We have a customer who runs sanding cells in body and boat shops. They own the machines and pay for every repair, and they can't find enough people to sand. They want a six-axis arm with a force-controlled orbital sander on it, 1,500 a year from us. It needs 1,441 mm of reach from the waist axis to the wrist centre, and 12 kg of payload including the tool, with its centre of mass up to 200 mm from the wrist centre, on the tool's axis. Arm and tool should stay under 165 kg. The big axes should do 200°/s, the waist should cover 300°, and the cells are narrow, so the forearm must get from front to back without turning the waist. It should return to within 0.05 mm.

The sander has a standard 127 mm pad, presses with up to 100 N and follows 20 mm of waviness by itself. Their other heads use the ISO 9409-1-50-4-M6 pattern and must fit. Dust gets everywhere and the wrist is washed down: IP54 for the arm, IP67 for the wrist. Nothing may snag on a panel near the wrist. The floor has four M16 studs on a 290 mm square. The cabinet gives 200 V servo power, 1 kW on average, and 24 V; there is air at 7 bar. If the power goes, the arm must stay where it is. Their own fitters do the repairs, so a crash at the end of the waist's travel mustn't cost a big part, and the tool has to come off quickly.

Aim for €14,000 to build, tool included. We have turning, milling, gear cutting, grinding, sheet metal and welding here. Outside we can get forgings, pressings, extrusions, plastic and rubber mouldings, castings of any kind, heat treatment, coatings and circuit boards.

## Design

**What the reach and payload demand**

J1 to J6 run from waist to flange. The link masses below are estimates, still to be weighed.

- Shoulder, arm straight out: 12 × 1.57 + 3 × 1.37 + 10 × 1.07 + 23 × 0.74 + 18 × 0.30 = 56 kg m, or 550 N m. The harness adds about 20.
- Elbow: about 20 kg m, or 196 N m.
- Wrist: 12 × 9.81 × 0.2 = 23.5 N m. Sanding asks for much the same: 30 N of drag at 426 mm plus the tool's own weight.

**Decisions**

1. **The lower arm stands on one side.** A fork is stiffer. But when the forearm swings over to the rear, its roll axis ends 195 mm below the elbow, so a fork's legs would have to stand well over 196 mm apart there. With one leg, the J4 gear case (98 mm to each side) passes an arm that is bowed out to 116 mm or more. The price is torsion: 48 kg × 9.81 × 0.17 m = 80 N m, which a closed section carries easily. The links are 640 mm, then 195 up and 700 forward. With the shoulder 75 ahead of the waist axis, that gives 1,441 mm.

2. **Moving links are aluminium A356, and the base is cast iron.** In iron with the same 9 mm wall, the lower arm would gain about 17 kg. That uses up the mass target and adds 50 N m at a shoulder that has about 10 to spare. The base doesn't move, so there cheap iron wins.

3. **Cycloidal reducers on J1 to J3.** Their built-in main bearings carry the links, so no separate joint bearings are needed.

| Axis | Needs, N m | Rated / peak, N m | Ratio |
|---|---|---|---|
| J1 | 144 pressing sideways, plus acceleration | 460 / 1,225 | 97.5 |
| J2 | 570 | 580 / 1,500 | 121 |
| J3 | 196 | 245 / 612 | 108 |
| J4 | 23.5 | 41 / 120 | 74 |
| J5 | 23.5 | 32 / 95 | 74 |
| J6 | about 3, pad drag | 20 / 55 | 49 |

   The reducers are rated at 490, 600 and 245 N m. J2 is the slowest of the three: 4,900 rpm / 121 = 243°/s. At J1's peak, some 90 kg m² (70 of arm and load, the rest rotor and gears) reaches 200°/s in 0.26 s. At 1,500 N m the lower arm's thinnest section sees about 12 MPa. J1 and J2 use one type of motor, J4 to J6 another. Every servo motor has a brake that closes when power is lost.

4. **The wrist is hollow, and its motors sit in the forearm.** Motors at the joints would save gears, but they would block the middle and put 1.3 kg each at the far end. Beside the bore they leave a 50 mm passage for the tool's air line and two cables. J5 and J6 are driven by spur pairs and hypoid sets; a mitre pair turns the last corner. J4 runs in two 100 mm angular contact bearings. The outstretched load tilts them with about 115 N m, or 4.8 kN each over 24 mm between centres. Crossed-roller bearings carry J5 and J6.

5. **Play is taken out of the wrist's last gears.** J4's last gear is split, and six springs turn the halves apart: 81 N × 6 × 60.5 mm = 29 N m, above the 23.5 needed. Shims set the hypoid and mitre meshes.

6. **Air makes the sanding force.** The arm could press by its own motors, but then its whole inertia has to follow each ripple. A 20 mm cylinder at 6 bar gives 314 mm² × 0.6 = 188 N over a 25 mm stroke and moves only the sander. A 16 mm one would give 120 N, and overhead the sander's weight would leave just over 100 of it before friction. The spline's post has a flat beside the cylinder; round, it would overlap the 24 mm barrel by 1 mm. A ball spline takes the side load, and a force sensor closes the loop. The sander is an air motor too: an electric one would take 0.3 N m × 1,257 rad/s = 377 W of the 1 kW.

7. **The harness twists over a length.** One slack turn in the base leaves 970 mm between ties, so 170° of waist travel is 175° per metre, on cable made for 360. The J5 and J6 leads wind in three loose turns round the J4 axis. The tool's lines run outside the lower arm, where a fitter can reach them, and go inside before the wrist.

8. **The waist stop is a soft pin.** The drive can push 1,225 / 0.16 = 7.7 kN. On a 24 mm pin with a 44.5 mm lever that is 252 MPa, below the yield of S355. A harder crash should bend the pin, which has a thread for pulling it out.

**How each family is made**

- Turret, lower arm, elbow housing, J4 case, forearm, wrist case, wrist cover and tilting housing: gravity die cast round sand cores where hollow, then milled. 1,500 a year pays for the dies, and milling such hollow shapes from solid would turn most of the metal into chips. It asks for draft, 3 mm of stock on machined faces and walls of mostly 6 to 9 mm. All but the cover are heat treated to T6.
- Base: sand cast, milled.
- J4 plate and motor plate: 12 mm aluminium 6061, milled.
- Gears and toothed shafts: 16MnCr5, turned, hobbed or milled, case-hardened, ground on their seats.
- J4 spindle and flange: 42CrMo4, turned and ground.
- Rings, sleeves, cable tube, stop pin, spacers, nuts and tool plates: turned. The preload ring and the spacers are picked by length.
- Brackets, saddles, service covers, connector plate: laser cut sheet, bent where needed.
- Arm caps: moulded ABS. Boot: moulded NBR with a 1 mm wall. Springs: coiled. Bore liner: sawn tube. Two circuit boards: made outside.
- Bought: motors, reducers, hypoid sets, bearings, seals, force sensor, valves, cylinder, spline, sander, connectors and cables.

**Order of assembly**

1. Join J1 reducer, cable tube, centre gear and turret on the bench; screw this to the base.
2. Add J2 reducer, both main motors and the lower arm. Its carrier screws bear on hard washers, since their heads alone would crush the aluminium.
3. Build the wrist with its shims, motors and locked plugs.
4. Build the J4 case with spindle, split gear and forearm; add the wrist.
5. Wind and tie the cable coil in the open, put the elbow housing over it, add the J3 drive, and screw the elbow to the arm.
6. Lay the harness toward the base, contacts first. Fill with grease before the arm's caps go on, since the shoulder's inlet lies under one; then close the covers.
7. Fit the tool.

For service, the tool comes off by eight M4 screws, two plugs, the air tube and, once the model has them, the straps round the arm's lines.

**Check against the brief**

The model that follows doesn't have the changes asked for below yet, and all of them hold up its release.

- Reach 1,441 mm: met.
- Payload 12 kg at 200 mm: to be tested. On estimated masses J2 needs 570 of its 580 N m at full stretch, so the links must be weighed first. Long overhead pressing there adds 100 × 1.37 = 137 N m, too much with the full 12 kg; J2 then needs a stronger reducer and motor.
- Mass under 165 kg: to be tested. The estimate is 149 kg with the tool.
- 200°/s on the big axes: met, 240 on the slowest.
- Waist 300°: met, 340°.
- Forearm front to back: met; the elbow turns 312°.
- Return within 0.05 mm: missed until J1's play is cut, then to be tested. J4's first gear pair keeps its play, divided by 11 at the output. J1's keeps 0.2 mm: 0.2 / 78 / 32.5 × 1,441 = 0.11 mm at full reach, so its teeth must mesh closer or its wheel be split too.
- 100 N: met pressing down or sideways; overhead to be tested. There the sander's weight, about 16 N, leaves 188 − 16 = 172 N before friction.
- 20 mm of waviness: met, 25 mm.
- 127 mm pad and M16 studs: met.
- ISO 9409-1-50-4-M6: missed. The sensor's tool side has the screws and the pilot but no pin hole, and between the valves a head may be only about 90 mm across. For other heads, an adapter with the full pattern, the pin hole and a side opening for the arm's lines must take the whole tool's place on the wrist flange; they then lack the force sensor. The adapter's length has to be worked out: a key must still reach the flange's screws, and the adapter takes up part of the 200 mm.
- IP54: missed until two openings are closed, then to be tested, like the wrist's IP67. Several flat joints rely on sealant. The J1 tube's mouth and the gap round the bore liner's rear end are open; a cable boot and a lip seal must close them first.
- 1 kW average: to be tested.
- Air at 7 bar: not shown to be enough. The sander wants 6.2 at the end of an 8 mm tube, whose loss has to be worked out.
- Holding without power: to be tested. Each of the six motors has a brake; the shoulder's must hold 570 / 121 = 4.7 N m.
- No snagging near the wrist: met along the forearm, where the lines are inside; missed at the wrist, where they run some 170 mm in the open and need a flexible sleeve, and on the tool, where the sensor's cable loops out to about 150 mm from the axis and the air tube to about 100. An angle coupling must turn the cable along the tool, and hook-and-loop straps must hold both lines and the sander's hose close, the hose with slack for the stroke; their bends have to be worked out.
- Repairs: the stop pin is quick if its thread can draw the press fit, which is to be tested. The thread is M12, since M8 is too small: at 70 MPa and a friction of 0.1 the fit holds 3,544 mm² × 7 = 25 kN, where an 8.8 screw is good for 21 in M8 and for 49 in M12. Whether the pin bends before its seat in the turret yields has to be worked out. The tool's time is to be tested: its screws need an angled key, and its plugs are drawn back through the adapter. A wrist motor is slow: the J4 case must come off the elbow and the coil be unwound; the buyer must be asked if that will do.
- €14,000: not costed, which must be done before release. Cast links, catalogue reducers, shared motors and laser-cut brackets serve it.

Other weak spots: with the arm fully back, the outer cable loops can brush the connector box. One carries the J3 motor's 200 V, so the controller must stop J2 before they touch; the angle has to be worked out. With this tool's cables, J5 is kept to 280° and J6 to 540°. Moving J5 also turns J6, which the controller must correct.

design.py (build123d, millimetres) builds the pieces and their assembly, and ends with product, the parts list, where each made piece names the folder of its shop programs. Its other words: bodies: what moves as one, the first standing still; joins: how the copies of a body hold; joints: a tree, each at 0 in the pose drawn; stops: copies that meet at the end of a range; couples: gears, screws, belts and cables; cables: drawn only; order: each copy with the way it comes from, and how far; show: about six seconds of the product at work; stands: false if it is held, hung or bolted down; mounted: what a wall, door or bench holds; slings: cloth or cord fast to two bodies; yearly: how many are made in a year; spec: the ratings, loads, sizes and flows of such a product; drives: what moves each axis; tools: tool points with their payload. Part 1 of 5:

FILE: design.py
"""Six-axis hollow-wrist arm (12 kg, 1441 mm) with a force-controlled orbital sander.

Each link is drawn in its own frame: x forward, y to the robot's left, z up, with the lower arm upright and the forearm level.
A place on a face is (x, y) on a Z face, (x, z) on a Y face and (y, z) on an X face.
"""

import math
from bisect import bisect
from collections import namedtuple
from functools import cache
from itertools import accumulate

from build123d import *


# ---------------------------------------------------------------- skeleton and pose
J2_AHEAD, J2_HIGH = 75, 450
ARM_LENGTH, ELBOW_RISE, FOREARM_LENGTH, FLANGE_DROP = 640, 195, 700, 75
ARM_LEAN, FOREARM_DIP, TOOL_TURN = 36, 7, -41

# ---------------------------------------------------------------- shop standards
PITCH = {3: 0.5, 4: 0.7, 5: 0.8, 6: 1, 8: 1.25, 10: 1.5, 12: 1.75, 16: 2, 36: 1.5, 60: 1}
CLEARANCE = {3: 3.4, 4: 4.5, 5: 5.5, 6: 6.6, 8: 9, 10: 11, 16: 18}
HEAD = {3: 5.5, 4: 7, 5: 8.5, 6: 10, 8: 13, 10: 16, 16: 24}
SINK = {3: 6.2, 4: 8, 5: 9.5, 6: 11, 8: 15, 10: 18, 16: 34}
HEX_KEY = {3: 2.5, 4: 3, 5: 4, 6: 5, 8: 6, 10: 8, 16: 14}
LEAD, THREAD_LEAD = 0.5, 0.7  # lead-in on every seat and spigot, and on a turned thread
SLIP, TIGHT = 0.04, 0.01  # comes off a spigot that slides into its seat; goes on a journal that is pressed in
PINNED = 0.02  # comes off the hole that a dowel is pressed into; half of it in steel
SLOT_PLAY = 0.5  # each way along the slot for a dowel that only clocks a piece
NIP = 0.15  # a clamped bearing ring stands so far proud of its seat, so that the retainer bears on the ring
SHIM = 0.5  # shims are picked in steps of 0.01 about this size
STOCK = 3  # on cast faces that are machined
DRAFT = 2
END_FLOAT = 0.3  # of a shaft between two housings
ORING_DEEP, ORING_WIDE = 1.6, 5.4  # corner recess for a cord of 2: depth, and what it adds to the seat's diameter
PLATE_T, STRAP_T, BEND_R, BOARD_T = 2.66, 1.9, 2, 1.6
HATCH_SIZE, HATCH_LAND = (100, 72), 12  # over the leads of the three wrist motors

Holes = namedtuple("Holes", "name side level points d depth thread size sink reamed", defaults=(0, 0, None, False))
Bore = namedtuple("Bore", "name side level centre steps seats", defaults=((),))  # steps: (diameter, depth); seats: diameters that fit
Flat = namedtuple("Flat", "name side level outline over closed", defaults=(STOCK + 3, False))  # all above level, within the outline
Turned = namedtuple("Turned", "outside inside edge", defaults=((), LEAD))  # steps from z = 0: (diameter, length) or (from, to, length)
Gear = namedtuple("Gear", "module teeth shift thinned", defaults=(0.05,))  # thinned: the share of the module that comes off each tooth
Ring = namedtuple("Ring", "bore outside width")
Motor = namedtuple("Motor", "side corner pilot pilot_h pcd screw flange length cap_d cap_h shaft shaft_l key thread fit")  # thread: its depth in the shaft's end; fit: what the shaft has over its size
Reducer = namedtuple("Reducer", "outside flange pilot pilot_l nose pcd screw hub hub_top hub_pcd hub_screw")


def polar(radius, angle, centre=(0, 0)):
    return (centre[0] + radius * math.cos(math.radians(angle)), centre[1] + radius * math.sin(math.radians(angle)))


def circle_of(count, pcd, start=None, centre=(0, 0)):
    """A bolt circle; unless start is given it straddles the axes."""
    return [polar(pcd / 2, (180 / count if start is None else start) + k * 360 / count, centre) for k in range(count)]


def corners(width, height, centre=(0, 0)):
    return [(centre[0] + a * width / 2, centre[1] + b * height / 2) for a, b in ((1, 1), (-1, 1), (-1, -1), (1, -1))]


def oblong(u0, u1, v0, v1, radius):
    """An outline is the band round some circles (u, v, radius), taken anticlockwise; this one is a rounded rectangle."""
    return [(*p, radius) for p in corners(u1 - u0 - 2 * radius, v1 - v0 - 2 * radius, ((u0 + u1) / 2, (v0 + v1) / 2))]


def disc(d, centre=(0, 0)):
    return [(*centre, d / 2)]


def grown(outline, by):
    return [(u, v, r + by) for u, v, r in outline]


def tapped(name, side, level, points, size, thread):
    return Holes(name, side, level, points, round(size - PITCH[size] + 0.01, 1), thread + 3 * PITCH[size], thread, size)


def tapped_through(name, side, level, points, size, thickness):
    """The tap runs two pitches past the far side."""
    return tapped(name, side, level, points, size, thickness + 2.1 * PITCH[size])._replace(depth=thickness + 0.3)


def passing(name, side, level, points, size, depth, sink=None):
    """Clearance holes; with sink the head's seat at level is cut down from that far above it."""
    return Holes(name, side, level, points, CLEARANCE[size], depth, sink=sink and (SINK[size], sink))


def housing(bearing):
    """The bore that an outer ring is pressed into, within N7."""
    return bearing.outside - (0.01 if bearing.outside <= 30 else 0.02 if bearing.outside <= 55 else 0.03)


def reamed(name, side, level, points, d, depth):
    return Holes(name, side, level, points, d, depth, reamed=True)


def dowel_slot(name, side, level, point, fixed, d, depth):
    """It clocks a piece on a dowel, and runs toward the pilot or dowel that fixes the piece, so that their distance may scatter."""
    angle = math.degrees(math.atan2(point[1] - fixed[1], point[0] - fixed[0]))
    outline = [(*polar(way * SLOT_PLAY, angle, point), (d + SLIP / 2) / 2) for way in (1, -1)]
    return Flat(name, side, level + (-depth if side[0] == "+" else depth), outline, depth, closed=True)


def grease_port(name, side, level, points, depth, sink=5):
    """Each gear room has an inlet and an outlet, which is open while it is filled."""
    return Holes(name, side, level, points, 6.8, depth, 13, 8, (18, sink))


def key_seat(shaft, key, middle, length):
    return Flat("key seat", "+X", shaft / 2 - 0.6 * key, [(0, middle + way * (length - key) / 2, key / 2) for way in (1, -1)], key, closed=True)


def hatch(centre, inset=0):
    """The outline of a service cover, or with inset that of the window under it."""
    (u, v), (half_u, half_v) = centre, (size / 2 - inset for size in HATCH_SIZE)
    return oblong(u - half_u, u + half_u, v - half_v, v + half_v, 8)


def hatch_screws(centre):
    return corners(*(size - HATCH_LAND - 2 for size in HATCH_SIZE), centre)


def centres(a, b):
    return a.module * (a.teeth + b.teeth) / 2


def tip(gear):
    return round(gear.module * (gear.teeth + 2 + 2 * gear.shift), 2)


def motor_seat(name, side, level, centre, motor, through):
    return Bore(name, side, level, centre, [(motor.pilot + ORING_WIDE, ORING_DEEP), (motor.pilot, motor.pilot_h + 1), through], [motor.pilot])


# ---------------------------------------------------------------- bought units: catalogue sizes
MAIN_MOTOR = Motor(130, 162, 110, 5, 145, 8, 12, 148, 98, 42, 22, 32, 6, 16, -0.02)
ELBOW_MOTOR = Motor(90, 114, 80, 4, 100, 6, 9, 152, 78, 40, 14, 30, 5, 16, -0.02)
WRIST_MOTOR = Motor(55, 72, 40, 3, 63, 4, 6, 104, 46, 24, 9, 20, 3, 9, TIGHT)
J1_REDUCER = Reducer(222, 25, 182, 6, 62, 202, 10, 152, 70, 120, 10)
J2_REDUCER = Reducer(190, 20, 160, 24, 29, 175, 8, 140, 36, 112, 10)
J3_REDUCER = Reducer(145, 18, 120, 20, 24, 133, 6, 104, 31, 82, 8)
B6000, B6900, B6812 = Ring(10, 26, 8), Ring(10, 22, 6), Ring(60, 78, 10)
BALL_6812 = 5
B7202, B71907, B71820 = Ring(15, 35, 11), Ring(35, 55, 10), Ring(100, 125, 13)
J5_ROLLER, J6_ROLLER = Ring(90, 106, 8), Ring(60, 76, 8)
TUBE_SEAL, J4_FRONT_SEAL, J4_REAR_SEAL = Ring(55, 70, 7), Ring(110, 126, 6), Ring(75, 90, 8)
J5_SEAL, J6_SEAL, NECK_SEAL = Ring(94, 102, 4), Ring(68, 76, 4), Ring(53, 59, 4)

# ---------------------------------------------------------------- gears
J1_PINION, J1_WHEEL = Gear(2, 26, 0), Gear(2, 78, 0)
MOTOR_PINION, J4_WHEEL, WRIST_WHEEL = Gear(0.8, 15, 0.3), Gear(0.8, 99, -0.3), Gear(0.8, 37, -0.3)
J4_PINION, J4_RING = Gear(1, 13, 0.4), Gear(1, 146, -0.4)
MITRE, MITRE_FACE, MITRE_ADDENDUM, MITRE_DEDENDUM = Gear(2, 35, 0, 0.005), 7, 1.6, 2.1  # 2 minutes of play as cut; the pair is run in, and shimmed until none is left
DRAW_GRIP = 27  # of the screw that draws an input gear onto its motor
J1_RATIO, J2_RATIO, J3_RATIO, J5_HYPOID, J6_HYPOID = 32.5, 121, 108, 30, 20

# ---------------------------------------------------------------- base
FOOT, FOOT_T, ANCHORS = 343, 22, corners(290, 290)
TURRET_FOOT, DECK = 275, 331
CARRIER_FOOT = TURRET_FOOT - J1_REDUCER.hub_top
BASE_TOP, BASE_CEILING = CARRIER_FOOT + 4, CARRIER_FOOT - 18
PANEL_X, PANEL_Z, PANEL_WINDOW = -195, 86, (144, 108)
PANEL_SCREWS = [(y, z) for y in (-80, 0, 80) for z in (-62, 62)]
J1_CARRIER_BOLTS, J1_CASE_BOLTS = circle_of(8, J1_REDUCER.hub_pcd), circle_of(8, J1_REDUCER.pcd)
J1_DOWEL = (J1_REDUCER.hub_pcd / 2, 0)
J1_MOTOR_ANGLE = 135
STOP_RADIUS, STOP_PIN_D, STOP_PIN_L, STOP_PIN_SEAT = 160, 24, 100, 47
BUTTRESS, BUTTRESS_TOP = [(*polar(r, J1_MOTOR_ANGLE + 180), 13.5) for r in (127, 160)], 239
SADDLE_SPAN, SADDLE_INSIDE, SADDLE_HIGH, SADDLE_WIDE = 84, 56, 34, 20
BOX_ROOF, BOX_TOP, BASE_SADDLE = 149, 160, (-120, 0)  # the harness is tied to a saddle under the roof, which keeps the twist of J1 off the contacts
HARNESS_D, TIE_SPAN, TIE_SLOT = 30, 21, (12, 4)  # the bundle pulled tight, and the slots for its tie
BASE_SADDLE_SCREWS = circle_of(2, SADDLE_SPAN, 90, BASE_SADDLE)
BASE_CUTS = [
    Flat("mounting face", "-Z", 0, oblong(-210, 180, -180, 180, 10)),
    Holes("screw seats", "-Z", BASE_CEILING, J1_CARRIER_BOLTS, 0, 0, sink=(SINK[10], 4)),
    passing("anchor holes", "-Z", 0, ANCHORS, 16, FOOT_T + 1),
    Holes("access holes", "-Z", 0, BASE_SADDLE_SCREWS, 14, 32),  # the driver reaches the saddle through the floor
    Flat("top face", "+Z", BASE_TOP, disc(222), closed=True),
    Bore("carrier seat", "+Z", BASE_TOP, (0, 0), [(J1_REDUCER.hub, BASE_TOP - CARRIER_FOOT)], [J1_REDUCER.hub]),
    dowel_slot("dowel slot", "+Z", CARRIER_FOOT, J1_DOWEL, (0, 0), 8, 10),
    passing("carrier screws", "+Z", CARRIER_FOOT, J1_CARRIER_BOLTS, 10, CARRIER_FOOT - BASE_CEILING + 1),
    Holes("anchor seats", "+Z", FOOT_T - 2, ANCHORS, 0, 0, sink=(SINK[16], 4)),
    tapped_through("saddle screws", "+Z", BOX_TOP, BASE_SADDLE_SCREWS, 5, BOX_TOP - BOX_ROOF),
    Flat("panel face", "-X", PANEL_X, oblong(-110, 110, -10, 180, 10), 12),
    tapped("panel screws", "-X", PANEL_X, [(y, PANEL_Z + z) for y, z in PANEL_SCREWS], 5, 11),
]
PANEL_SIZE = (174, 138)
SOCKET_AT, SOCKET_CUTOUT, SOCKET_SPAN = (0, 31), (112, 35), (130, 32)  # heavy-duty connector, size 24 B
SOCKET_MODULES, MODULE_PITCH = [(1, 3), (1, 3), (2, 3), (2, 3), (3, 4), (5, 5)], 14.7  # rows of contacts: J1, J2, J3 and J4, J5 and J6, brakes, encoders
SOCKET_SCREWS = corners(*SOCKET_SPAN, SOCKET_AT)
BATTERY_AT, BATTERY_SPAN = (-34, -26), (56, 40)
BATTERY_SCREWS = corners(*BATTERY_SPAN, BATTERY_AT)
AIR_INLET, TOOL_INLET, EARTH_STUD = (20, -10), (20, -38), (58, -30)
BATTERY_BOARD, BATTERY_HEADERS, SPACER_H, HEADER_H = (66, 50), [(26, -1), (-26, 0)], 8, 6
BULKHEAD_HOLE, GLAND_HOLE = 16.3, 32.3
TUBE_FLANGE, TUBE_SCREWS, TUBE_ORING = 4, circle_of(4, 72), 58
CABLE_TUBE = Turned([(84 - SLIP, TUBE_FLANGE), (TUBE_ORING, 1.4), (TUBE_SEAL.bore, DECK - CARRIER_FOOT - TUBE_FLANGE + 0.6)], [(47, DECK - CARRIER_FOOT + 2)])
CABLE_TUBE_CUTS = [passing("screws", "-Z", 0, TUBE_SCREWS, 4, TUBE_FLANGE + 1)]

# ---------------------------------------------------------------- turret
# Rows up the turret: z, y from and to, x from and to, fullness, x of the widest line
TURRET_ROWS = [(272, -131, 131, -131, 133, 2, 0), (312, -136, 133, -133, 139, 2.1, 0), (356, -160, 106, -84, 154, 2.5, 30), (420, -198, 48, -38, 177, 3, 70),
               (470, -204, 6, -31, 180, 3, 75), (515, -184, -24, -10, 160, 3, 75), (543, -160, -50, 24, 126, 2.8, 75), (555, -136, -74, 56, 94, 2.5, 75)]
CHEEK_Y, J2_MOTOR_Y = -104, -36
TURRET_WALL = 7
SHROUD_EDGE = [(J2_MOTOR_Y + STOCK, 498), (25, 420), (52, 375), (68, DECK + STOCK)]
J2_MOTOR_ROOM = oblong(J2_AHEAD - 67, J2_AHEAD + 67, J2_HIGH - 67, J2_HIGH + 67, 22)
J2_AXIS = (J2_AHEAD, J2_HIGH)
J1_MOTOR_AT = polar(centres(J1_PINION, J1_WHEEL), J1_MOTOR_ANGLE)
MOTOR_PAD = [(*J1_MOTOR_AT, 83), (0, 0, 122)]
SKIRT_D, SKIRT_TOP = 279, 294  # the band round the turret's foot
STOP_AT, J2_OUTLET, J2_OUTLET_Z = polar(STOP_RADIUS, J1_MOTOR_ANGLE), (J2_AHEAD, -66), 547
GUIDE_WEB, GUIDE_FOOT, GUIDE_HIGH, GUIDE_WIDE, GUIDE_SCREWS = 36, 60, 18, 56, [(50, -14), (50, 14)]  # holds the harness on the J1 axis, clear of the tube's rim
TRUNK_GROMMET, GROMMET_LIP, GROMMET_TAIL, TAIL_WALL = Ring(37, 44, 8), 3, 9, 2  # a tie draws each grommet's tail shut on the cables
J1_MOTOR_BOLTS = circle_of(4, MAIN_MOTOR.pcd, J1_MOTOR_ANGLE + 45, J1_MOTOR_AT)
J2_MOTOR_BOLTS, J2_CASE_BOLTS = circle_of(4, MAIN_MOTOR.pcd, centre=J2_AXIS), circle_of(16, J2_REDUCER.pcd, centre=J2_AXIS)
# Both bearings are pressed on the sun gear on the bench. Their outer rings slide into H7 seats in carrier and turret, so that no press works through the balls
J1_WHEEL_Z, J1_WHEEL_W, J1_BEARING_Z = 299, 12, (269, 313)
J1_WHEEL_SCREWS, J1_GREASE = circle_of(6, 88), [polar(70, 50), polar(64, 200)]
# The two sleeves and the tool's lines leave the turret rearward, beside the plane in which the lower arm swings
DRESS_AT, DRESS_FOOT, DRESS_WIDE, GLAND_Z = (-113, -59), 38, 86, 28
DRESS_SCREWS, DRESS_GLANDS, DRESS_GROMMET = [(29, 30), (29, 0)], [(side * DRESS_WIDE / 4, GLAND_Z) for side in (1, -1)], (0, 68)
DRESS_GABLE = [(*DRESS_GLANDS[0], DRESS_WIDE / 4), (*DRESS_GROMMET, 23), (*DRESS_GLANDS[1], DRESS_WIDE / 4)]
DRESS_BOLTS = [(DRESS_AT[0] + u, DRESS_AT[1] + v) for u, v in DRESS_SCREWS]
TURRET_CUTS = [
    Flat("reducer face", "-Z", TURRET_FOOT, disc(400)),
    Bore("J1 reducer seat", "-Z", TURRET_FOOT, (0, 0), [(J1_REDUCER.pilot + ORING_WIDE, ORING_DEEP), (J1_REDUCER.pilot, 7)], [J1_REDUCER.pilot]),
    Bore("bearing and seal seats", "-Z", J1_BEARING_Z[1] - STOCK, (0, 0), [(94, STOCK), (B6812.outside, STOCK + B6812.width + END_FLOAT), (TUBE_SEAL.outside, 25)], [B6812.outside, TUBE_SEAL.outside]),
    tapped("J1 case screws", "-Z", TURRET_FOOT, J1_CASE_BOLTS, 10, 22),
    Bore("stop pin seat", "-Z", TURRET_FOOT, STOP_AT, [(STOP_PIN_D - PINNED, STOP_PIN_SEAT)], [STOP_PIN_D - PINNED]),
    Flat("J1 motor face", "+Z", DECK, disc(168, J1_MOTOR_AT), closed=True),
    motor_seat("J1 motor seat", "+Z", DECK, J1_MOTOR_AT, MAIN_MOTOR, (62, 45)),
    tapped("J1 motor screws", "+Z", DECK, J1_MOTOR_BOLTS, 8, 12)._replace(depth=14),  # they stop short of the grease
    grease_port("J1 grease ports", "+Z", DECK, J1_GREASE, 24),
    grease_port("J2 grease outlet", "+Z", J2_OUTLET_Z, [J2_OUTLET], 22, 9),
    tapped("bracket screws", "+Z", DECK + STOCK, DRESS_BOLTS, 5, 10),
    tapped("guide screws", "+Z", DECK + STOCK, GUIDE_SCREWS, 5, 10),
    Flat("cheek", "-Y", CHEEK_Y, disc(228, J2_AXIS), closed=True),
    Bore("J2 reducer seat", "-Y", CHEEK_Y, J2_AXIS, [(J2_REDUCER.pilot + ORING_WIDE, ORING_DEEP), (J2_REDUCER.pilot, J2_REDUCER.pilot_l + 1)], [J2_REDUCER.pilot]),
    tapped("J2 case screws", "-Y", CHEEK_Y, J2_CASE_BOLTS, 8, 17),
    Flat("J2 motor face", "+Y", J2_MOTOR_Y, J2_MOTOR_ROOM, closed=True),
    motor_seat("J2 motor seat", "+Y", J2_MOTOR_Y, J2_AXIS, MAIN_MOTOR, (56, 24)),
    tapped("J2 motor screws", "+Y", J2_MOTOR_Y, J2_MOTOR_BOLTS, 8, 15),
]
STOP_PIN = Turned([(STOP_PIN_D + 3 * TIGHT, STOP_PIN_L)], edge=1)
STOP_PIN_CUTS = [tapped("drawing thread", "+Z", STOP_PIN_L, [(0, 0)], 12, 18)]
J1_WHEEL_BLANK = Turned([(tip(J1_WHEEL), J1_WHEEL_W)], [(72, J1_WHEEL_W)])
J1_WHEEL_CUTS = [passing("screws", "+Z", 6, J1_WHEEL_SCREWS, 5, 7, sink=6)]
J1_PINION_W, J1_PINION_L = 15, 27
J1_PINION_BLANK = Turned([(36, J1_PINION_L - J1_PINION_W), (tip(J1_PINION), J1_PINION_W)], [(MAIN_MOTOR.shaft, J1_PINION_L)])

# ---------------------------------------------------------------- lower arm
# Rows up the arm: z, x from and to, y from and to, fullness, y of the widest line
ARM_ROWS = [(-107, -107, 107, -206, -127, 4, -165), (8, -107, 106, -207, -127, 4, -165), (100, -109, 74, -213, -127, 3.8, -168), (200, -115, 38, -218, -127, 3.8, -171),
            (300, -118, 22, -221, -128, 3.8, -174), (400, -114, 22, -220, -126, 3.8, -172), (470, -106, 32, -210, -116, 3.8, -162), (540, -95, 53, -187, -93, 3.6, -139),
            (600, -85, 76, -158, -74, 3.5, -114), (634, -82, 82, -146, -69, 3.5, -106), (722, -82, 82, -144, -69, 3.5, -105)]
ARM_ENDS = dict(start=107, end=82)
ARM_WALL = 9
ELBOW_Y, J3_MOTOR_Y = -46, 25
Hub = namedtuple("Hub", "centre reducer housing radius floor window cap_y cap_d cap_h")  # housing: y of the face that carries the reducer
SHOULDER_HUB = Hub((0, 0), J2_REDUCER, CHEEK_Y, 101, 16, 134, -198, 162, 11)
ELBOW_HUB = Hub((0, ARM_LENGTH), J3_REDUCER, ELBOW_Y, 78, 14, 100, -135, 128, 15)
HARD_WASHER = {8: Ring(8.4, 16, 1.6), 10: Ring(10.5, 20, 2)}  # ISO 7089, 300 HV: they spread the 12.9 carrier screws' preload to 205 MPa on the casting
CAP_T, CAP_FILLET, CAP_HOLE = 2.5, 1.5, 25  # the elbow cap has a hole over the grease inlet
GATE_PAD = 4  # inside a cap's rim, over the arm's window, where the gate's vestige stands free
SADDLES = [((-50, 170), -222), ((-48, 420), -222)]  # (x, z) and the y of the pad
HARNESS_IN, HARNESS_OUT, HARNESS_HOLE, ARM_EARTH = (-168, 135), (-151, 505), 36, (0, 24)
HARNESS_PORTS = [(-108, HARNESS_IN), (-97, HARNESS_OUT)]  # x of each grommet's seat: both in the back, where the elbow never sweeps
ARM_GROMMET = Ring(18, HARNESS_HOLE, 12)


def hub_face(hub):
    return hub.housing - hub.reducer.hub_top


def hub_floor(hub):
    return hub_face(hub) - hub.floor


def hub_bolts(hub):
    return circle_of(12, hub.reducer.hub_pcd, centre=hub.centre)


def hub_dowel(hub):
    return polar(hub.reducer.hub_pcd / 2, 0, hub.centre)


def cap_screws(hub, centre=None):
    return circle_of(4, (hub.window + hub.cap_d) / 2, centre=centre or hub.centre)


def saddle_screws(centre):
    return circle_of(2, SADDLE_SPAN, 0, centre)


def hub_cuts(hub):
    r = hub.reducer
    rim = hub.housing - r.flange - 2
    return [
        Flat("hub rim", "+Y", rim, disc(2 * hub.radius + 10, hub.centre), closed=True),
        Bore("carrier seat", "+Y", rim, hub.centre, [(r.outside + 1, r.nose - r.flange), (r.hub, rim - hub_face(hub))], [r.hub]),
        dowel_slot("dowel slot", "+Y", hub_face(hub), hub_dowel(hub), hub.centre, 6, 8),
        Flat("cap seat", "-Y", hub.cap_y, disc(hub.cap_d + 2, hub.centre), 45, closed=True),
        Holes("carrier screws", "-Y", hub_floor(hub), hub_bolts(hub), CLEARANCE[r.hub_screw], hub.floor + 1, sink=(HARD_WASHER[r.hub_screw].outside + 1, 4)),
        Holes("grease port", "-Y", hub_floor(hub), [hub.centre], 6.8, hub.floor + 6, hub.floor + 3, 8, (18, 4)),
        tapped("cap screws", "-Y", hub.cap_y, cap_screws(hub), 4, 9),
    ]


ARM_CUTS = [*hub_cuts(SHOULDER_HUB), *hub_cuts(ELBOW_HUB),
            *[Flat("saddle pad", "-Y", y, oblong(x - 62, x + 62, z - 20, z + 20, 10), closed=True) for (x, z), y in SADDLES],
            *[tapped("saddle screws", "-Y", y, saddle_screws(centre), 5, 10) for centre, y in SADDLES],
            Flat("earth pad", "-Y", hub_floor(SHOULDER_HUB), disc(36, polar(4, 90, ARM_EARTH)), 4, closed=True), tapped("earth screw", "-Y", hub_floor(SHOULDER_HUB), [ARM_EARTH], 5, 10)]

# ---------------------------------------------------------------- elbow and J4; places on X faces are taken from the J4 axis, but for the elbow's harness entry and grease outlet
# Rows along the elbow: x, z from and to, y from and to, fullness, y of the widest line
ELBOW_ROWS = [(-50, 10, 140, -10, 50, 4, 0), (-15, 4, 153, -18, 60, 5, 0), (40, 4, 160, -28, 61, 5, 0), (85, 30, 172, -40, 61, 5, 0), (126, 64, 186, -50, 61, 5, 0)]
ELBOW_WALL, ELBOW_REAR, ELBOW_ENTRY = 7, -48.5, (17, 106)
ELBOW_HATCH, ELBOW_HATCH_Y = (10, 104), 61.5
ELBOW_BACK, J4_PLATE_X, J4_CASE_X, J4_NOSE_X, COLLAR_X = 122, 134, 146, 238, 60
# Sections along the J4 case: x, radius about the axis, and the y, z and radius of the lower corners
J4_CASE_ROWS = [(J4_CASE_X - STOCK, 98, 48, -103, 32), (172, 95, 45.5, -98, 32), (202, 88, 41, -86, 32), (226, 78, 35, -70, 31), (J4_NOSE_X + STOCK, 69, 29, -58, 30)]
J4_CASE_SECTIONS = [(x, [(0, 0, top), (-y, z, r), (0, z - 1.2, r), (y, z, r)]) for x, top, y, z, r in J4_CASE_ROWS]
J4_OUTLINE = J4_CASE_SECTIONS[0][1]
J4_BOLTS = [polar(87, a) for a in (-15, 35, 90, 145, 195)] + [(-69, -111), (69, -111)]
J4_DOWELS = [polar(87, a) for a in (10, 170)]
COUNTER_ANGLE, J4_MOTOR_ANGLE = 252, -12
COUNTER_AT = polar(centres(J4_PINION, J4_RING), COUNTER_ANGLE)
J4_MOTOR_AT = polar(centres(MOTOR_PINION, J4_WHEEL), J4_MOTOR_ANGLE, COUNTER_AT)
J4_RING_X, J4_RING_W, RING_SEAT_X, J4_BEARING_X = 175, 14, 184, (194, 218)
SPINDLE_X, SPINDLE_END, SPINDLE_BORE = 136, 244, 68
RING_SCREWS, RING_THREAD = circle_of(4, 88), 14
FOREARM_BOLTS = circle_of(4, 88, 15) + circle_of(4, 88, 75)
SPINDLE_DOWEL = (44, 0)
PASSAGE, LINER_D, LINER_WALL = 50, 53.975, 1.5  # the liner is 2 1/8 inch tube
COLLAR_SEAT, COLLAR_FLANGE, COLLAR_SCREWS = COLLAR_X + 10, 4, circle_of(4, 72)
COIL_ROOM, COIL_RADIUS, COIL_TURNS, COIL_PITCH = 114, 40, 3, 12.2
COIL_TIES, COIL_LEADS = (45, 133), [(6, -9, 63), (5, -3, 75), (6, 3, 87), (5, 9, 99)]  # x of its ties; each lead's size, place on the J4 motor and angle on the liner
J3_CASE_BOLTS, J3_MOTOR_BOLTS = circle_of(16, J3_REDUCER.pcd), circle_of(4, ELBOW_MOTOR.pcd)
SLEEVES, STRAP, STRAP_Y = (21, 16), [(61, 0), (120, 46)], 114  # the J3 motor's two sleeves, and where a strap ties the thinner to the power plug
J3_OUTLET, J3_OUTLET_X = (-10, 0), -75
J4_GREASE, J4_GREASE_Y, J4_OUTLET, J4_OUTLET_Z = (162, 0), 94, (160, 30), -130


def raised(points):
    """Places about the J4 axis, as the elbow sees them."""
    return [(y, z + ELBOW_RISE, *r) for y, z, *r in points]


ELBOW_CUTS = [
    Flat("J4 face", "+X", J4_PLATE_X, raised(grown(J4_OUTLINE, 10)), 10),
    passing("J4 screws", "+X", J4_PLATE_X, raised(J4_BOLTS), 6, 16),
    reamed("J4 dowel", "+X", J4_PLATE_X, raised(J4_DOWELS[1:]), 6, 7),
    dowel_slot("dowel slot", "+X", J4_PLATE_X, *raised(J4_DOWELS), 6, 7),
    Bore("collar seat", "+X", COLLAR_SEAT + 2, (0, ELBOW_RISE), [(83, 2), (58, 19)], [58]),
    tapped("collar screws", "+X", COLLAR_SEAT, raised(COLLAR_SCREWS), 4, 7.5),
    Flat("reducer face", "-Y", ELBOW_Y, disc(162), closed=True),
    Bore("J3 reducer seat", "-Y", ELBOW_Y, (0, 0), [(J3_REDUCER.pilot + ORING_WIDE, ORING_DEEP), (J3_REDUCER.pilot, J3_REDUCER.pilot_l + 1)], [J3_REDUCER.pilot]),
    tapped("J3 case screws", "-Y", ELBOW_Y, J3_CASE_BOLTS, 6, 14),
    Flat("J3 motor face", "+Y", J3_MOTOR_Y, disc(117), closed=True),
    motor_seat("J3 motor seat", "+Y", J3_MOTOR_Y, (0, 0), ELBOW_MOTOR, (46, 22)),
    tapped("J3 motor screws", "+Y", J3_MOTOR_Y, J3_MOTOR_BOLTS, 6, 13),
    Flat("cover face", "+Y", ELBOW_HATCH_Y, grown(hatch(ELBOW_HATCH), 6), closed=True),
    tapped("cover screws", "+Y", ELBOW_HATCH_Y, hatch_screws(ELBOW_HATCH), 5, 10),
    Flat("grommet seat", "-X", ELBOW_REAR, disc(46, ELBOW_ENTRY), 8, closed=True),
    Bore("harness entry", "-X", ELBOW_REAR, ELBOW_ENTRY, [(HARNESS_HOLE, 10)]),
    grease_port("J3 grease outlet", "-X", J3_OUTLET_X, [J3_OUTLET], 23),
    Holes("screw seats", "-X", ELBOW_BACK, raised(J4_BOLTS), 0, 0, sink=(14, 8)),
]
J4_CASE_WALL = 8
J4_CASE_CUTS = [
    Flat("plate face", "-X", J4_CASE_X, grown(J4_OUTLINE, 10)),
    Bore("ring gear room and rear seat", "-X", J4_CASE_X, (0, 0), [(154, J4_BEARING_X[0] - J4_CASE_X), (housing(B71820), J4_BEARING_X[0] + B71820.width - J4_CASE_X), (118, J4_BEARING_X[1] + 1 - J4_CASE_X)], [housing(B71820)]),
    Bore("countershaft seat", "-X", J4_BEARING_X[0] - STOCK, COUNTER_AT, [(42, STOCK), (B6000.outside, STOCK + B6000.width + END_FLOAT), (21, 13)], [B6000.outside]),
    tapped("J4 screws", "-X", J4_CASE_X, J4_BOLTS, 6, 13),
    reamed("J4 dowels", "-X", J4_CASE_X, J4_DOWELS, 6 - PINNED, 10),
    Flat("nose", "+X", J4_NOSE_X, disc(220)),
    Bore("front seat", "+X", J4_NOSE_X, (0, 0), [(J4_FRONT_SEAL.outside, J4_FRONT_SEAL.width), (housing(B71820), J4_NOSE_X - J4_BEARING_X[1])], [J4_FRONT_SEAL.outside, housing(B71820)]),
    grease_port("grease inlet", "+Y", J4_GREASE_Y, [J4_GREASE], 20),
    grease_port("grease outlet", "-Z", J4_OUTLET_Z, [J4_OUTLET], 15, 6),
]
J4_PLATE_T = J4_CASE_X - J4_PLATE_X
J4_PLATE_CUTS = [
    Bore("seal seat", "+Z", J4_PLATE_T, (0, 0), [(J4_REAR_SEAL.outside, J4_REAR_SEAL.width), (80, J4_PLATE_T + 0.5)], [J4_REAR_SEAL.outside]),
    Bore("countershaft seat", "+Z", J4_PLATE_T, COUNTER_AT, [(housing(B6900), B6900.width), (17, 8)], [housing(B6900)]),
    passing("J4 screws", "+Z", J4_PLATE_T, J4_BOLTS, 6, J4_PLATE_T + 0.5),
    reamed("J4 dowel", "+Z", J4_PLATE_T, J4_DOWELS[1:], 6, J4_PLATE_T + 0.5),
    dowel_slot("dowel slot", "+Z", J4_PLATE_T, *J4_DOWELS, 6, J4_PLATE_T + 0.5),
    motor_seat("motor seat", "-Z", 0, J4_MOTOR_AT, WRIST_MOTOR, (24, J4_PLATE_T + 0.5)),
    tapped("motor screws", "-Z", 0, circle_of(4, WRIST_MOTOR.pcd, centre=J4_MOTOR_AT), 4, 7.5),
]
SPINDLE_NIP = 1  # the shoulder stands so far back that the ring gear clamps the inner rings even if each is 0.2 under its width
SPINDLE = Turned([(J4_REAR_SEAL.bore - SLIP, J4_BEARING_X[0] - SPINDLE_X + SPINDLE_NIP), (B71820.bore, J4_BEARING_X[1] + B71820.width - J4_BEARING_X[0] - SPINDLE_NIP), (J4_FRONT_SEAL.bore - 2 * SLIP, 13)],
                 [(SPINDLE_BORE, SPINDLE_END - SPINDLE_X)])
SPINDLE_CUTS = [
    passing("forearm screws", "+Z", SPINDLE_END - SPINDLE_X, FOREARM_BOLTS, 5, SPINDLE_END - J4_BEARING_X[0] + 1),
    reamed("forearm dowel", "+Z", SPINDLE_END - SPINDLE_X, [SPINDLE_DOWEL], 6 - PINNED / 2, 8),
    passing("tap relief", "+Z", SPINDLE_END - SPINDLE_X, RING_SCREWS, 5, SPINDLE_END - J4_BEARING_X[0] - RING_THREAD),
    tapped_through("ring gear screws", "+Z", J4_BEARING_X[0] - SPINDLE_X + RING_THREAD, RING_SCREWS, 5, RING_THREAD),
]
PRELOAD_L = J4_BEARING_X[1] - J4_BEARING_X[0] - B71820.width
PRELOAD_RING = Turned([(107, PRELOAD_L)], [(B71820.bore + 0.2, PRELOAD_L)], 0.3)
# The ring gear is split: six springs turn its thin half against the thick one with 29 N m, so that the pinion is held on both flanks
RING_BOSS, RING_L, SCISSOR_W = 105, J4_BEARING_X[0] - J4_RING_X, 3.5
SPRINGS, SPRING_RADIUS, SPRING_D, SPRING_WIRE, SPRING_COILS, SPRING_FREE, SPRING_FITTED = 6, 60.5, 8, 1.3, 6, 19, 14
SPRING_FOOT, SPRING_POCKET, SPRING_PIN, SPRING_PIN_L = -9.5, 8.8, 5, 12
SPRING_PIN_AT, SPRING_ANGLES = SPRING_FOOT + SPRING_FITTED + SPRING_PIN / 2, [k * 360 / SPRINGS for k in range(SPRINGS)]
# The thin half goes on turned by SCISSOR_WIND, so that its pins drop in beyond the free springs. A pin spanner winds it back, and a setting pin through both halves holds it until the pinion is in
SCISSOR_WIND, POCKET_END = 5.5, SPRING_FOOT + SPRING_FREE + SPRING_PIN / 2 + 1
SETTING_PCD = 124
SETTING_HOLE, SPANNER_HOLES = [polar(SETTING_PCD / 2, 180 / SPRINGS)], circle_of(2, SETTING_PCD)


def by_spring(angle, along, out=0):
    return polar(along, angle + 90, polar(SPRING_RADIUS + out, angle))


SPRING_PINS = [by_spring(a, SPRING_PIN_AT) for a in SPRING_ANGLES]
J4_RING_BLANK = Turned([(tip(J4_RING), J4_RING_W), (RING_BOSS - SLIP, RING_L - J4_RING_W)], [(J4_REAR_SEAL.bore, RING_L)])
J4_RING_CUTS = [passing("screws", "-Z", RING_SEAT_X - J4_RING_X, RING_SCREWS + FOREARM_BOLTS, 5, 11, sink=RING_SEAT_X - J4_RING_X), Holes("setting hole", "-Z", 0, SETTING_HOLE, 5, J4_RING_W + 0.5),
                *[Flat("spring pocket", "+Z", J4_RING_W - SPRING_POCKET, [(*by_spring(a, u), SPRING_D / 2 + 0.2) for u in (SPRING_FOOT + 5, POCKET_END)], SPRING_POCKET, closed=True) for a in SPRING_ANGLES],
                *[Flat("spring seat", "+Z", J4_RING_W - SPRING_POCKET, [(*by_spring(a, SPRING_FOOT + 2.75, out), 2.75) for out in (-4, 4)], SPRING_POCKET, closed=True) for a in SPRING_ANGLES]]
SCISSOR_FLOAT = 0.2  # between faces that are ground after hardening
SCISSOR_L = RING_L - J4_RING_W - SCISSOR_FLOAT
SCISSOR_BLANK = Turned([(tip(J4_RING), SCISSOR_W), (108, SCISSOR_L - SCISSOR_W)], [(RING_BOSS, SCISSOR_L)], 0.3)
SCISSOR_CUTS = [Holes("spring pins", "-Z", 0, SPRING_PINS, SPRING_PIN, SCISSOR_W + 0.5), Holes("setting and spanner holes", "-Z", 0, SETTING_HOLE + SPANNER_HOLES, 5, SCISSOR_W + 0.5)]
SHAFT_D, SHAFT_KEY = 10, 3  # the countershaft
COUNTER_X, COUNTER_TEETH = J4_CASE_X - B6900.width, (34, 54)
# Each bearing is pressed on the bench, the 6000 onto the shaft and the 6900 into the plate; its other ring slides home
COUNTERSHAFT = Turned([(SHAFT_D, COUNTER_TEETH[0]), (tip(J4_PINION), 18.5), (11.2, 1.5), (SHAFT_D + TIGHT, B6000.width)], edge=0.3)
COUNTER_KEY_AT, COUNTER_KEY_L = 20, 16
COUNTERSHAFT_CUTS = [key_seat(SHAFT_D, SHAFT_KEY, COUNTER_KEY_AT, COUNTER_KEY_L)]
WHEEL_W, J4_WHEEL_L, WRIST_WHEEL_L = 8, 28, 16
J4_WHEEL_BLANK = Turned([(13.5, 1), (20, J4_WHEEL_L - WHEEL_W - 1), (tip(J4_WHEEL), WHEEL_W)], [(SHAFT_D, J4_WHEEL_L)], 0.3)
# Each wrist motor's pinion is a press fit on the keyed shaft. It goes on warm, and a screw through its teeth draws it against the shaft's shoulder
PINION_SEAT, PINION_TEETH, PINION_SCREW_AT = 4, (27, 37), 34  # from the motor's flange; along the pinion
PINION_HUB_D, PINION_HUB_L, PINION_BORE_L, PINION_KEYWAY_L = 18, 19, 16.4, 14.4
MOTOR_PINION_BLANK = Turned([(PINION_HUB_D, PINION_HUB_L), (10, PINION_TEETH[0] - PINION_HUB_L), (tip(MOTOR_PINION), PINION_TEETH[1] - PINION_TEETH[0])], [(WRIST_MOTOR.shaft, PINION_BORE_L)], 0.3)
MOTOR_PINION_CUTS = [Holes("run-out of the keyway", "+X", PINION_HUB_D / 2, [(0, PINION_KEYWAY_L)], 4, 6),
                     passing("draw screw", "+Z", PINION_SCREW_AT, [(0, 0)], WRIST_MOTOR.key, PINION_SCREW_AT - PINION_BORE_L + 0.5, sink=PINION_TEETH[1] - PINION_SCREW_AT)]
LINER_COLLAR = Turned([(58 - 0.2, COLLAR_SEAT - COLLAR_X + 4), (82, COLLAR_FLANGE)], [(55, PASSAGE, 4), (PASSAGE, 4), (LINER_D + 0.5, 7), (LINER_D + 0.5, 58, 3)])
LINER_COLLAR_CUTS = [passing("screws", "+Z", 18, COLLAR_SCREWS, 4, COLLAR_FLANGE + 1)]

# ---------------------------------------------------------------- forearm and wrist
FOREARM_X, MOTOR_PLATE_X, WRIST_X, WRIST_FLANGE_T = 241, 520, 532, 8
WRIST_OUTLINE = [(0, 13, 46), (-86, 41, 16), (-82, -48, 20), (0, -24, 46)]
FOREARM_SECTIONS = [(FOREARM_X - STOCK, [(0, 2, 63), (-48, 20, 36), (-46, -58, 36), (0, -34, 63)]), (300, [(0, 4, 60), (-62, 28, 31), (-62, -48, 31), (0, -22, 60)]),
                    (370, [(0, 7, 55), (-78, 38, 21), (-74, -45, 25), (0, -17, 55)]), (445, [(0, 10, 50), (-84, 40, 17), (-80, -47, 21), (0, -20, 50)]), (MOTOR_PLATE_X + STOCK, WRIST_OUTLINE)]
LINER_L = WRIST_X - COLLAR_X - 5
FOREARM_WALL, FOREARM_HATCH, FOREARM_HATCH_Z, FOREARM_HATCH_T = 6, (332, -33), -68, 10
MOTOR_WINDOW = [(-34, 43, 8.5), (-79.5, 43, 8.5), (-80, -53, 8.5), (-34, -53, 8.5), (0, 0, 29)]
WRIST_BOLTS = [(-96, 45), (-96, -52), (-14, 49), (-14, -58), (34, 22), (34, -32)]  # the driver reaches the first two along the case, over its open rim
WRIST_DOWELS, PLATE_SCREWS = [(12, 44), (12, -52)], [(38, -5), (-6, -42)]
J5_SHAFT, J6_SHAFT = PINION_SHAFTS = [(-78, 24), (-80, -28)]
J5_MOTOR_ANGLE, J6_MOTOR_ANGLE = -3, -14  # seen from their shafts
J5_MOTOR_AT = polar(centres(MOTOR_PINION, WRIST_WHEEL), J5_MOTOR_ANGLE, J5_SHAFT)
J6_MOTOR_AT = polar(centres(MOTOR_PINION, WRIST_WHEEL), J6_MOTOR_ANGLE, J6_SHAFT)
WRIST_MOTOR_BOLTS = [p for c in (J5_MOTOR_AT, J6_MOTOR_AT) for p in circle_of(4, WRIST_MOTOR.pcd, centre=c)]
# Each hypoid pinion runs in two angular contact bearings, back to back. Its spacers set their preload, a shim its depth in the wheel, and a ring nut clamps the outer rings
WRIST_WHEEL_X, SPUR_FLOOR, SHAFT_BEARING_X, WHEEL_SEAT, WHEEL_KEY = 552, 562, (568, 616), 12, 4
RING_NUT_D, RING_NUT_L, RING_NUT_THREAD, RING_NUT_KEY, SHAFT_SHOULDER = 36, SHAFT_BEARING_X[0] - SPUR_FLOOR, 8.5, 24, SHAFT_BEARING_X[1] + B7202.width
SPUR_ROOM = [(*J5_SHAFT, 18.5), (*J6_SHAFT, 18.5), (*J6_MOTOR_AT, 11), (*J5_MOTOR_AT, 11)]
J5_AXIS = (FOREARM_LENGTH, 0)
CASE_INNER_Y, CASE_LEDGE_Y, CASE_RIM_Y, COVER_Y, J5_BEARING_Y, J5_SEAL_Y = -49, -90, -91, -105, -55, -50.5
JOURNAL_Y = J5_BEARING_Y - J5_ROLLER.width
CASE_OUTLINE, CASE_NECK = [(*J5_AXIS, 70), (554, 32, 18), (554, -35, 18)], [(-80, 22, 23), (-80, -28, 23)]
COVER_D, COVER_SCREWS = 139, circle_of(8, 130, 0, J5_AXIS)
WRIST_INLET, WRIST_INLET_Z, WRIST_OUTLET, WRIST_OUTLET_Z = (598, -76), 53.5, (FOREARM_LENGTH, -76), -68.5
BACK_FACER, BACK_FACER_W, BACK_FACER_WAYS = 32, 6, (152, 208)  # the cutter that reaches round the flange to seat the first two wrist screws
BACK_FACES = [polar(BACK_FACER / 2 - 4.5, way, bolt) for way, bolt in zip(BACK_FACER_WAYS, WRIST_BOLTS)]
J5_RETAINER_SCREWS, J5_WHEEL_SCREWS = circle_of(8, 114), circle_of(12, 83)
FOREARM_CUTS = [
    Flat("spindle face", "-X", FOREARM_X, disc(240)),
    Bore("spindle seat", "-X", FOREARM_X, (0, 0), [(J4_FRONT_SEAL.bore, SPINDLE_END - FOREARM_X), (SPINDLE_BORE + 2, 22)], [J4_FRONT_SEAL.bore]),
    tapped("forearm screws", "-X", SPINDLE_END, FOREARM_BOLTS, 5, 11.5),
    dowel_slot("spindle dowel slot", "-X", SPINDLE_END, SPINDLE_DOWEL, (0, 0), 6, 9),
    Flat("wrist face", "+X", MOTOR_PLATE_X, grown(WRIST_OUTLINE, 10)),
    Flat("motor window", "+X", MOTOR_PLATE_X - 19, MOTOR_WINDOW, 19, closed=True),
    tapped("wrist screws", "+X", MOTOR_PLATE_X, WRIST_BOLTS, 5, 11.5),
    reamed("wrist dowel", "+X", MOTOR_PLATE_X, WRIST_DOWELS[1:], 6, 9),
    dowel_slot("dowel slot", "+X", MOTOR_PLATE_X, *WRIST_DOWELS, 6, 9),
    Flat("cover seat", "-Z", FOREARM_HATCH_Z, grown(hatch(FOREARM_HATCH), 1), 22, closed=True),
    tapped_through("cover screws", "-Z", FOREARM_HATCH_Z, hatch_screws(FOREARM_HATCH), 5, FOREARM_HATCH_T),
]
MOTOR_PLATE_T = WRIST_X - MOTOR_PLATE_X
MOTOR_PLATE_CUTS = [
    *[motor_seat("motor seat", "-Z", 0, c, WRIST_MOTOR, (22, MOTOR_PLATE_T + 0.5)) for c in (J5_MOTOR_AT, J6_MOTOR_AT)],
    Bore("liner seat", "-Z", 0, (0, 0), [(54.3, MOTOR_PLATE_T + 0.5)], [54.3]),
    tapped("motor screws", "-Z", 0, WRIST_MOTOR_BOLTS, 4, 7.5),
    passing("wrist screws", "-Z", 0, WRIST_BOLTS, 5, MOTOR_PLATE_T + 0.5),
    passing("plate screws", "-Z", 6, PLATE_SCREWS, 4, 6.5, sink=6),
    reamed("wrist dowel", "-Z", 0, WRIST_DOWELS[1:], 6, MOTOR_PLATE_T + 0.5),
    dowel_slot("dowel slot", "-Z", 0, *WRIST_DOWELS, 6, MOTOR_PLATE_T + 0.5),
]
WRIST_CASE_CUTS = [
    Flat("cover face", "-Y", CASE_RIM_Y, disc(COVER_D + 2, J5_AXIS), 16, closed=True),
    Bore("J5 seats", "-Y", CASE_RIM_Y, J5_AXIS, [(d, y - CASE_RIM_Y) for d, y in ((122, JOURNAL_Y + NIP), (J5_ROLLER.outside, J5_BEARING_Y), (J5_SEAL.outside, J5_SEAL_Y), (J5_SEAL.bore + 1, CASE_INNER_Y + 1))],
         [J5_ROLLER.outside, J5_SEAL.outside]),  # the last step stops the seal and shields its lip
    tapped("retainer screws", "-Y", JOURNAL_Y + NIP, [(FOREARM_LENGTH + x, z) for x, z in J5_RETAINER_SCREWS], 3, 6),
    tapped("cover screws", "-Y", CASE_RIM_Y, COVER_SCREWS, 3, 7),
    Flat("plate face", "-X", WRIST_X, grown(WRIST_OUTLINE, 10), 10),
    Bore("cable passage", "-X", WRIST_X, (0, 0), [(PASSAGE + 1, 14)]),
    Flat("spur room", "-X", SPUR_FLOOR, SPUR_ROOM, SPUR_FLOOR - WRIST_X, closed=True),
    *[Bore("pinion seat", "-X", SPUR_FLOOR, c, [(RING_NUT_D, RING_NUT_THREAD), *[(d, SHAFT_SHOULDER + past - SPUR_FLOOR) for d, past in ((B7202.outside, SHIM), (23, 3.5), (17, 27))]], [B7202.outside])
      for c in PINION_SHAFTS],
    tapped("plate screws", "-X", WRIST_X, PLATE_SCREWS, 4, 13),
    reamed("wrist dowels", "-X", WRIST_X, WRIST_DOWELS, 6 - PINNED, 14),
    passing("wrist screws", "-X", WRIST_X, WRIST_BOLTS, 5, 14),
    Holes("screw seats", "+X", WRIST_X + WRIST_FLANGE_T, WRIST_BOLTS[2:], 0, 0, sink=(18, 8)),
    Holes("back faces", "+X", WRIST_X + WRIST_FLANGE_T, BACK_FACES, 0, 0, sink=(BACK_FACER, BACK_FACER_W)),
    grease_port("grease inlet", "+Z", WRIST_INLET_Z, [WRIST_INLET], 14),
    grease_port("grease outlet", "-Z", WRIST_OUTLET_Z, [WRIST_OUTLET], 14),
]

COVER_SEAT_Y = CASE_RIM_Y - 4
WRIST_COVER_CUTS = [Flat("joint face", "+Y", CASE_RIM_Y, disc(COVER_D + 20, J5_AXIS)), passing("cover screws", "-Y", COVER_SEAT_Y, COVER_SCREWS, 3, 5, sink=8)]
WRIST_WHEEL_BLANK = Turned([(tip(WRIST_WHEEL), WHEEL_W), (20, WRIST_WHEEL_L - WHEEL_W)], [(WHEEL_SEAT, WRIST_WHEEL_L)], 0.3)
SHAFT_SPACER_L = SHAFT_BEARING_X[1] - SHAFT_BEARING_X[0] - B7202.width
SHAFT_SPACER = Turned([(20, SHAFT_SPACER_L)], [(B7202.bore + 0.2, SHAFT_SPACER_L)], 0.3)
OUTER_SPACER = Turned([(B7202.outside - 0.1, SHAFT_SPACER_L)], [(30.5, SHAFT_SPACER_L)], 0.3)
RING_NUT = Turned([(RING_NUT_D, RING_NUT_L)], [(RING_NUT_KEY, RING_NUT_L)], THREAD_LEAD)
J5_RETAINER = Turned([(121, 3)], [(101, 3)], 0.3)
J5_RETAINER_CUTS = [passing("screws", "+Z", 3, J5_RETAINER_SCREWS, 3, 3.5)]

# ---------------------------------------------------------------- tilting housing and flange, from the wrist centre
J6_HOUSING_D, J6_TOP, J6_FOOT = 95, -18.5, -63
J6_BEARING_Z, NECK_SEAL_Z, J6_ROOM, J6_PORT, J6_PORT_Y = J6_FOOT + J6_ROLLER.width, -20, 73, (0, -40), 46.5
SCOOP_D, SCOOP_EDGE = 76, [(-24, 23), (5, J6_TOP)]  # the wall that runs from the hub down round the cables; its edge as (y, z)
MITRE_ROOM, MITRE_WALL, MITRE_FLOOR, PLUG_Y, PLUG_D, PLUG_NOSE = 74, 28.5, 32, -44, 76, 62
SLEEVE_Y, SLEEVE_BORE, J5_WHEEL_Y, J5_WEB = CASE_INNER_Y + 1, 90.5, JOURNAL_Y - SHIM, 3.5
WHEEL_FACE, RETAINER_FACE = J5_WHEEL_Y + NIP, J6_FOOT + NIP
J6_RETAINER_SCREWS, FLANGE_SCREWS, FLANGE_DOWEL = circle_of(8, 86.5), circle_of(8, 59), (29.5, 0)
JOURNAL = [(SLEEVE_BORE + 0.08, SLEEVE_Y), (J5_ROLLER.bore, J5_BEARING_Y + END_FLOAT)]  # diameter, and the y of its shoulder
NECK_RELIEF = (NECK_SEAL.outside + 2, NECK_SEAL_Z - NECK_SEAL.width - LEAD)  # diameter and z: the seal passes the tooth groove's edge freely and meets an unbroken lead-in
TILT_CUTS = [
    Flat("wheel face", "-Y", WHEEL_FACE, disc(120)),
    Bore("carrier seat", "-Y", WHEEL_FACE, (0, 0), [(PLUG_D, PLUG_Y + LEAD - WHEEL_FACE), (MITRE_ROOM, -MITRE_FLOOR - WHEEL_FACE)], [PLUG_D]),
    tapped("wheel screws", "-Y", WHEEL_FACE, J5_WHEEL_SCREWS, 3, 7.5),
    Flat("retainer face", "-Z", RETAINER_FACE, disc(120)),
    Bore("J6 seats", "-Z", RETAINER_FACE, (0, 0), [(d, z - RETAINER_FACE) for d, z in ((J6_ROLLER.outside, J6_BEARING_Z), (J6_ROOM, -MITRE_WALL), NECK_RELIEF, (NECK_SEAL.outside, NECK_SEAL_Z), (NECK_SEAL.bore + 1, J6_TOP + 0.5))],
         [J6_ROLLER.outside, NECK_SEAL.outside]),
    tapped("retainer screws", "-Z", RETAINER_FACE, J6_RETAINER_SCREWS, 3, 7.5),
    grease_port("grease port", "+Y", J6_PORT_Y, [J6_PORT], 14),
]
TOOTH_GROOVE = (53.5, 73)  # in the floor of the mitre room, for the tips of the teeth
SLEEVE_L = SLEEVE_Y - J5_BEARING_Y
WEAR_SLEEVE = Turned([(J5_SEAL.bore, SLEEVE_L - 0.5), (J5_SEAL.bore, J5_SEAL.bore - 1, 0.5)], [(SLEEVE_BORE, SLEEVE_L)], 0.3)  # the hard land of the J5 seal
# The J5 wheel clamps the inner ring alone. The bearing carrier hangs from the wheel by screws of its own, and stops short of the housing's shoulder
CARRIER_SCREWS, MITRE_BEARINGS = circle_of(6, 69, 0), (-PLUG_Y, 66)
CARRIER_END = MITRE_BEARINGS[1] + B71907.width
BEARING_PLUG = Turned([(PLUG_D - SLIP, PLUG_Y - J5_WHEEL_Y), (PLUG_NOSE - SLIP, CARRIER_END + J5_WHEEL_Y)],
                      [(housing(B71907), B71907.width), (49, MITRE_BEARINGS[1] + PLUG_Y - B71907.width), (housing(B71907), B71907.width)], 0.3)
BEARING_PLUG_CUTS = [tapped("carrier screws", "+Z", PLUG_Y - J5_WHEEL_Y, CARRIER_SCREWS, 3, 7.5)]
# The J6 wheel is screwed and dowelled to the end of the mitre shaft, and its skirt nips the inner rings; the spacer between them sets their preload
MITRE_SHAFT_END, MITRE_SPACER_L, WHEEL_SPACER_L, WHEEL_SHIM, J6_WEB = 84, MITRE_BEARINGS[1] - MITRE_BEARINGS[0] - B71907.width, 4, 0.3, 91
J6_WHEEL_SCREWS, J6_WHEEL_DOWELS = [polar(11.5, a) for a in (60, 120, 240, 300)], circle_of(2, 23, 0)
MITRE_SHAFT_CUTS = [tapped("wheel screws", "+Z", MITRE_SHAFT_END, J6_WHEEL_SCREWS, 6, 11), reamed("wheel dowels", "+Z", MITRE_SHAFT_END, J6_WHEEL_DOWELS, 5 - PINNED / 2, 9)]
MITRE_SPACER, WHEEL_SPACER = (Turned([(41, length)], [(B71907.bore + 0.2, length)], 0.3) for length in (MITRE_SPACER_L, WHEEL_SPACER_L))
# The flange hangs in its bearing by a lock nut; the mitre ring is pressed on above it, over a key that finds its keyway before the fit grips
LOCK_THREAD, LOCK_NUT_L, RELIEF_D, RELIEF_W = 60, 6, 58.5, 2
MITRE_SEAT, MITRE_JOURNAL, MITRE_HUB, MITRE_SEAT_L = 55, 55.08, 47, 7.5
MITRE_KEY, MITRE_KEY_L, MITRE_KEY_AT, MITRE_KEY_FLOOR, KEYWAY_CORNER = 3, 10, 41.5, 26, 1.3
FLANGE_L, LOCK_THREAD_L = FLANGE_DROP + NECK_SEAL_Z + 1, SHIM - J6_BEARING_Z - RELIEF_W - MITRE_HUB
FLANGE = Turned([(J6_SEAL.bore, FLANGE_DROP + J6_FOOT - SHIM), (J6_ROLLER.bore - TIGHT, J6_ROLLER.width), (RELIEF_D, RELIEF_W),
                 (LOCK_THREAD, LOCK_THREAD_L - THREAD_LEAD), (LOCK_THREAD, LOCK_THREAD - 2 * THREAD_LEAD, THREAD_LEAD),
                 (MITRE_JOURNAL, MITRE_SEAT_L), (NECK_SEAL.bore, MITRE_HUB - MITRE_SEAT_L + NECK_SEAL_Z + 0.5), (NECK_SEAL.bore, NECK_SEAL.bore - 1, 0.5)], [(PASSAGE, FLANGE_L)], 0.3)
FLANGE_CUTS = [tapped("tool screws", "-Z", 0, FLANGE_SCREWS, 4, 6.5), reamed("tool dowel", "-Z", 0, [FLANGE_DOWEL], 4 - PINNED / 2, 5)]
FLANGE_KEY_SEAT = Flat("key seat", "+Y", MITRE_KEY_FLOOR, [(0, FLANGE_DROP - MITRE_KEY_AT + way * (MITRE_KEY_L - MITRE_KEY) / 2, MITRE_KEY / 2) for way in (1, -1)], MITRE_KEY, closed=True)
MITRE_KEYWAY = Flat("keyway", "+Z", MITRE_HUB - MITRE_KEY_L - 1, oblong(-MITRE_KEY_FLOOR - MITRE_KEY - KEYWAY_CORNER, 2 - MITRE_KEY_FLOOR, -MITRE_KEY / 2, MITRE_KEY / 2, KEYWAY_CORNER),
                    MITRE_KEY_L + 1, closed=True)  # it lies under a tooth
LOCK_NUT = Turned([(65, 0.5), (71, LOCK_NUT_L - 0.5)], [(LOCK_THREAD, LOCK_NUT_L)], 0.3)
LOCK_NUT_CUTS = [Holes("spanner holes", "+Z", LOCK_NUT_L, circle_of(4, 65.5), 3, 3.5)]
J6_RETAINER_T = 7
J6_RETAINER = Turned([(J6_HOUSING_D, J6_RETAINER_T)], [(J6_SEAL.outside, J6_SEAL.width), (71, J6_RETAINER_T - J6_SEAL.width)])
J6_RETAINER_CUTS = [passing("screws", "-Z", 3.5, J6_RETAINER_SCREWS, 3, 4, sink=3.5)]

# ---------------------------------------------------------------- sanding tool, from the wrist centre
ADAPTER_FOOT, SENSOR_FOOT, POST_FOOT, SLIDE_TOP, PAD_FACE = -140, -188, -262, -305, -426
BRACKET_T, BRACKET_R = 3.04, 6
SENSOR_D, SENSOR_TOP = 68, ADAPTER_FOOT - BRACKET_T
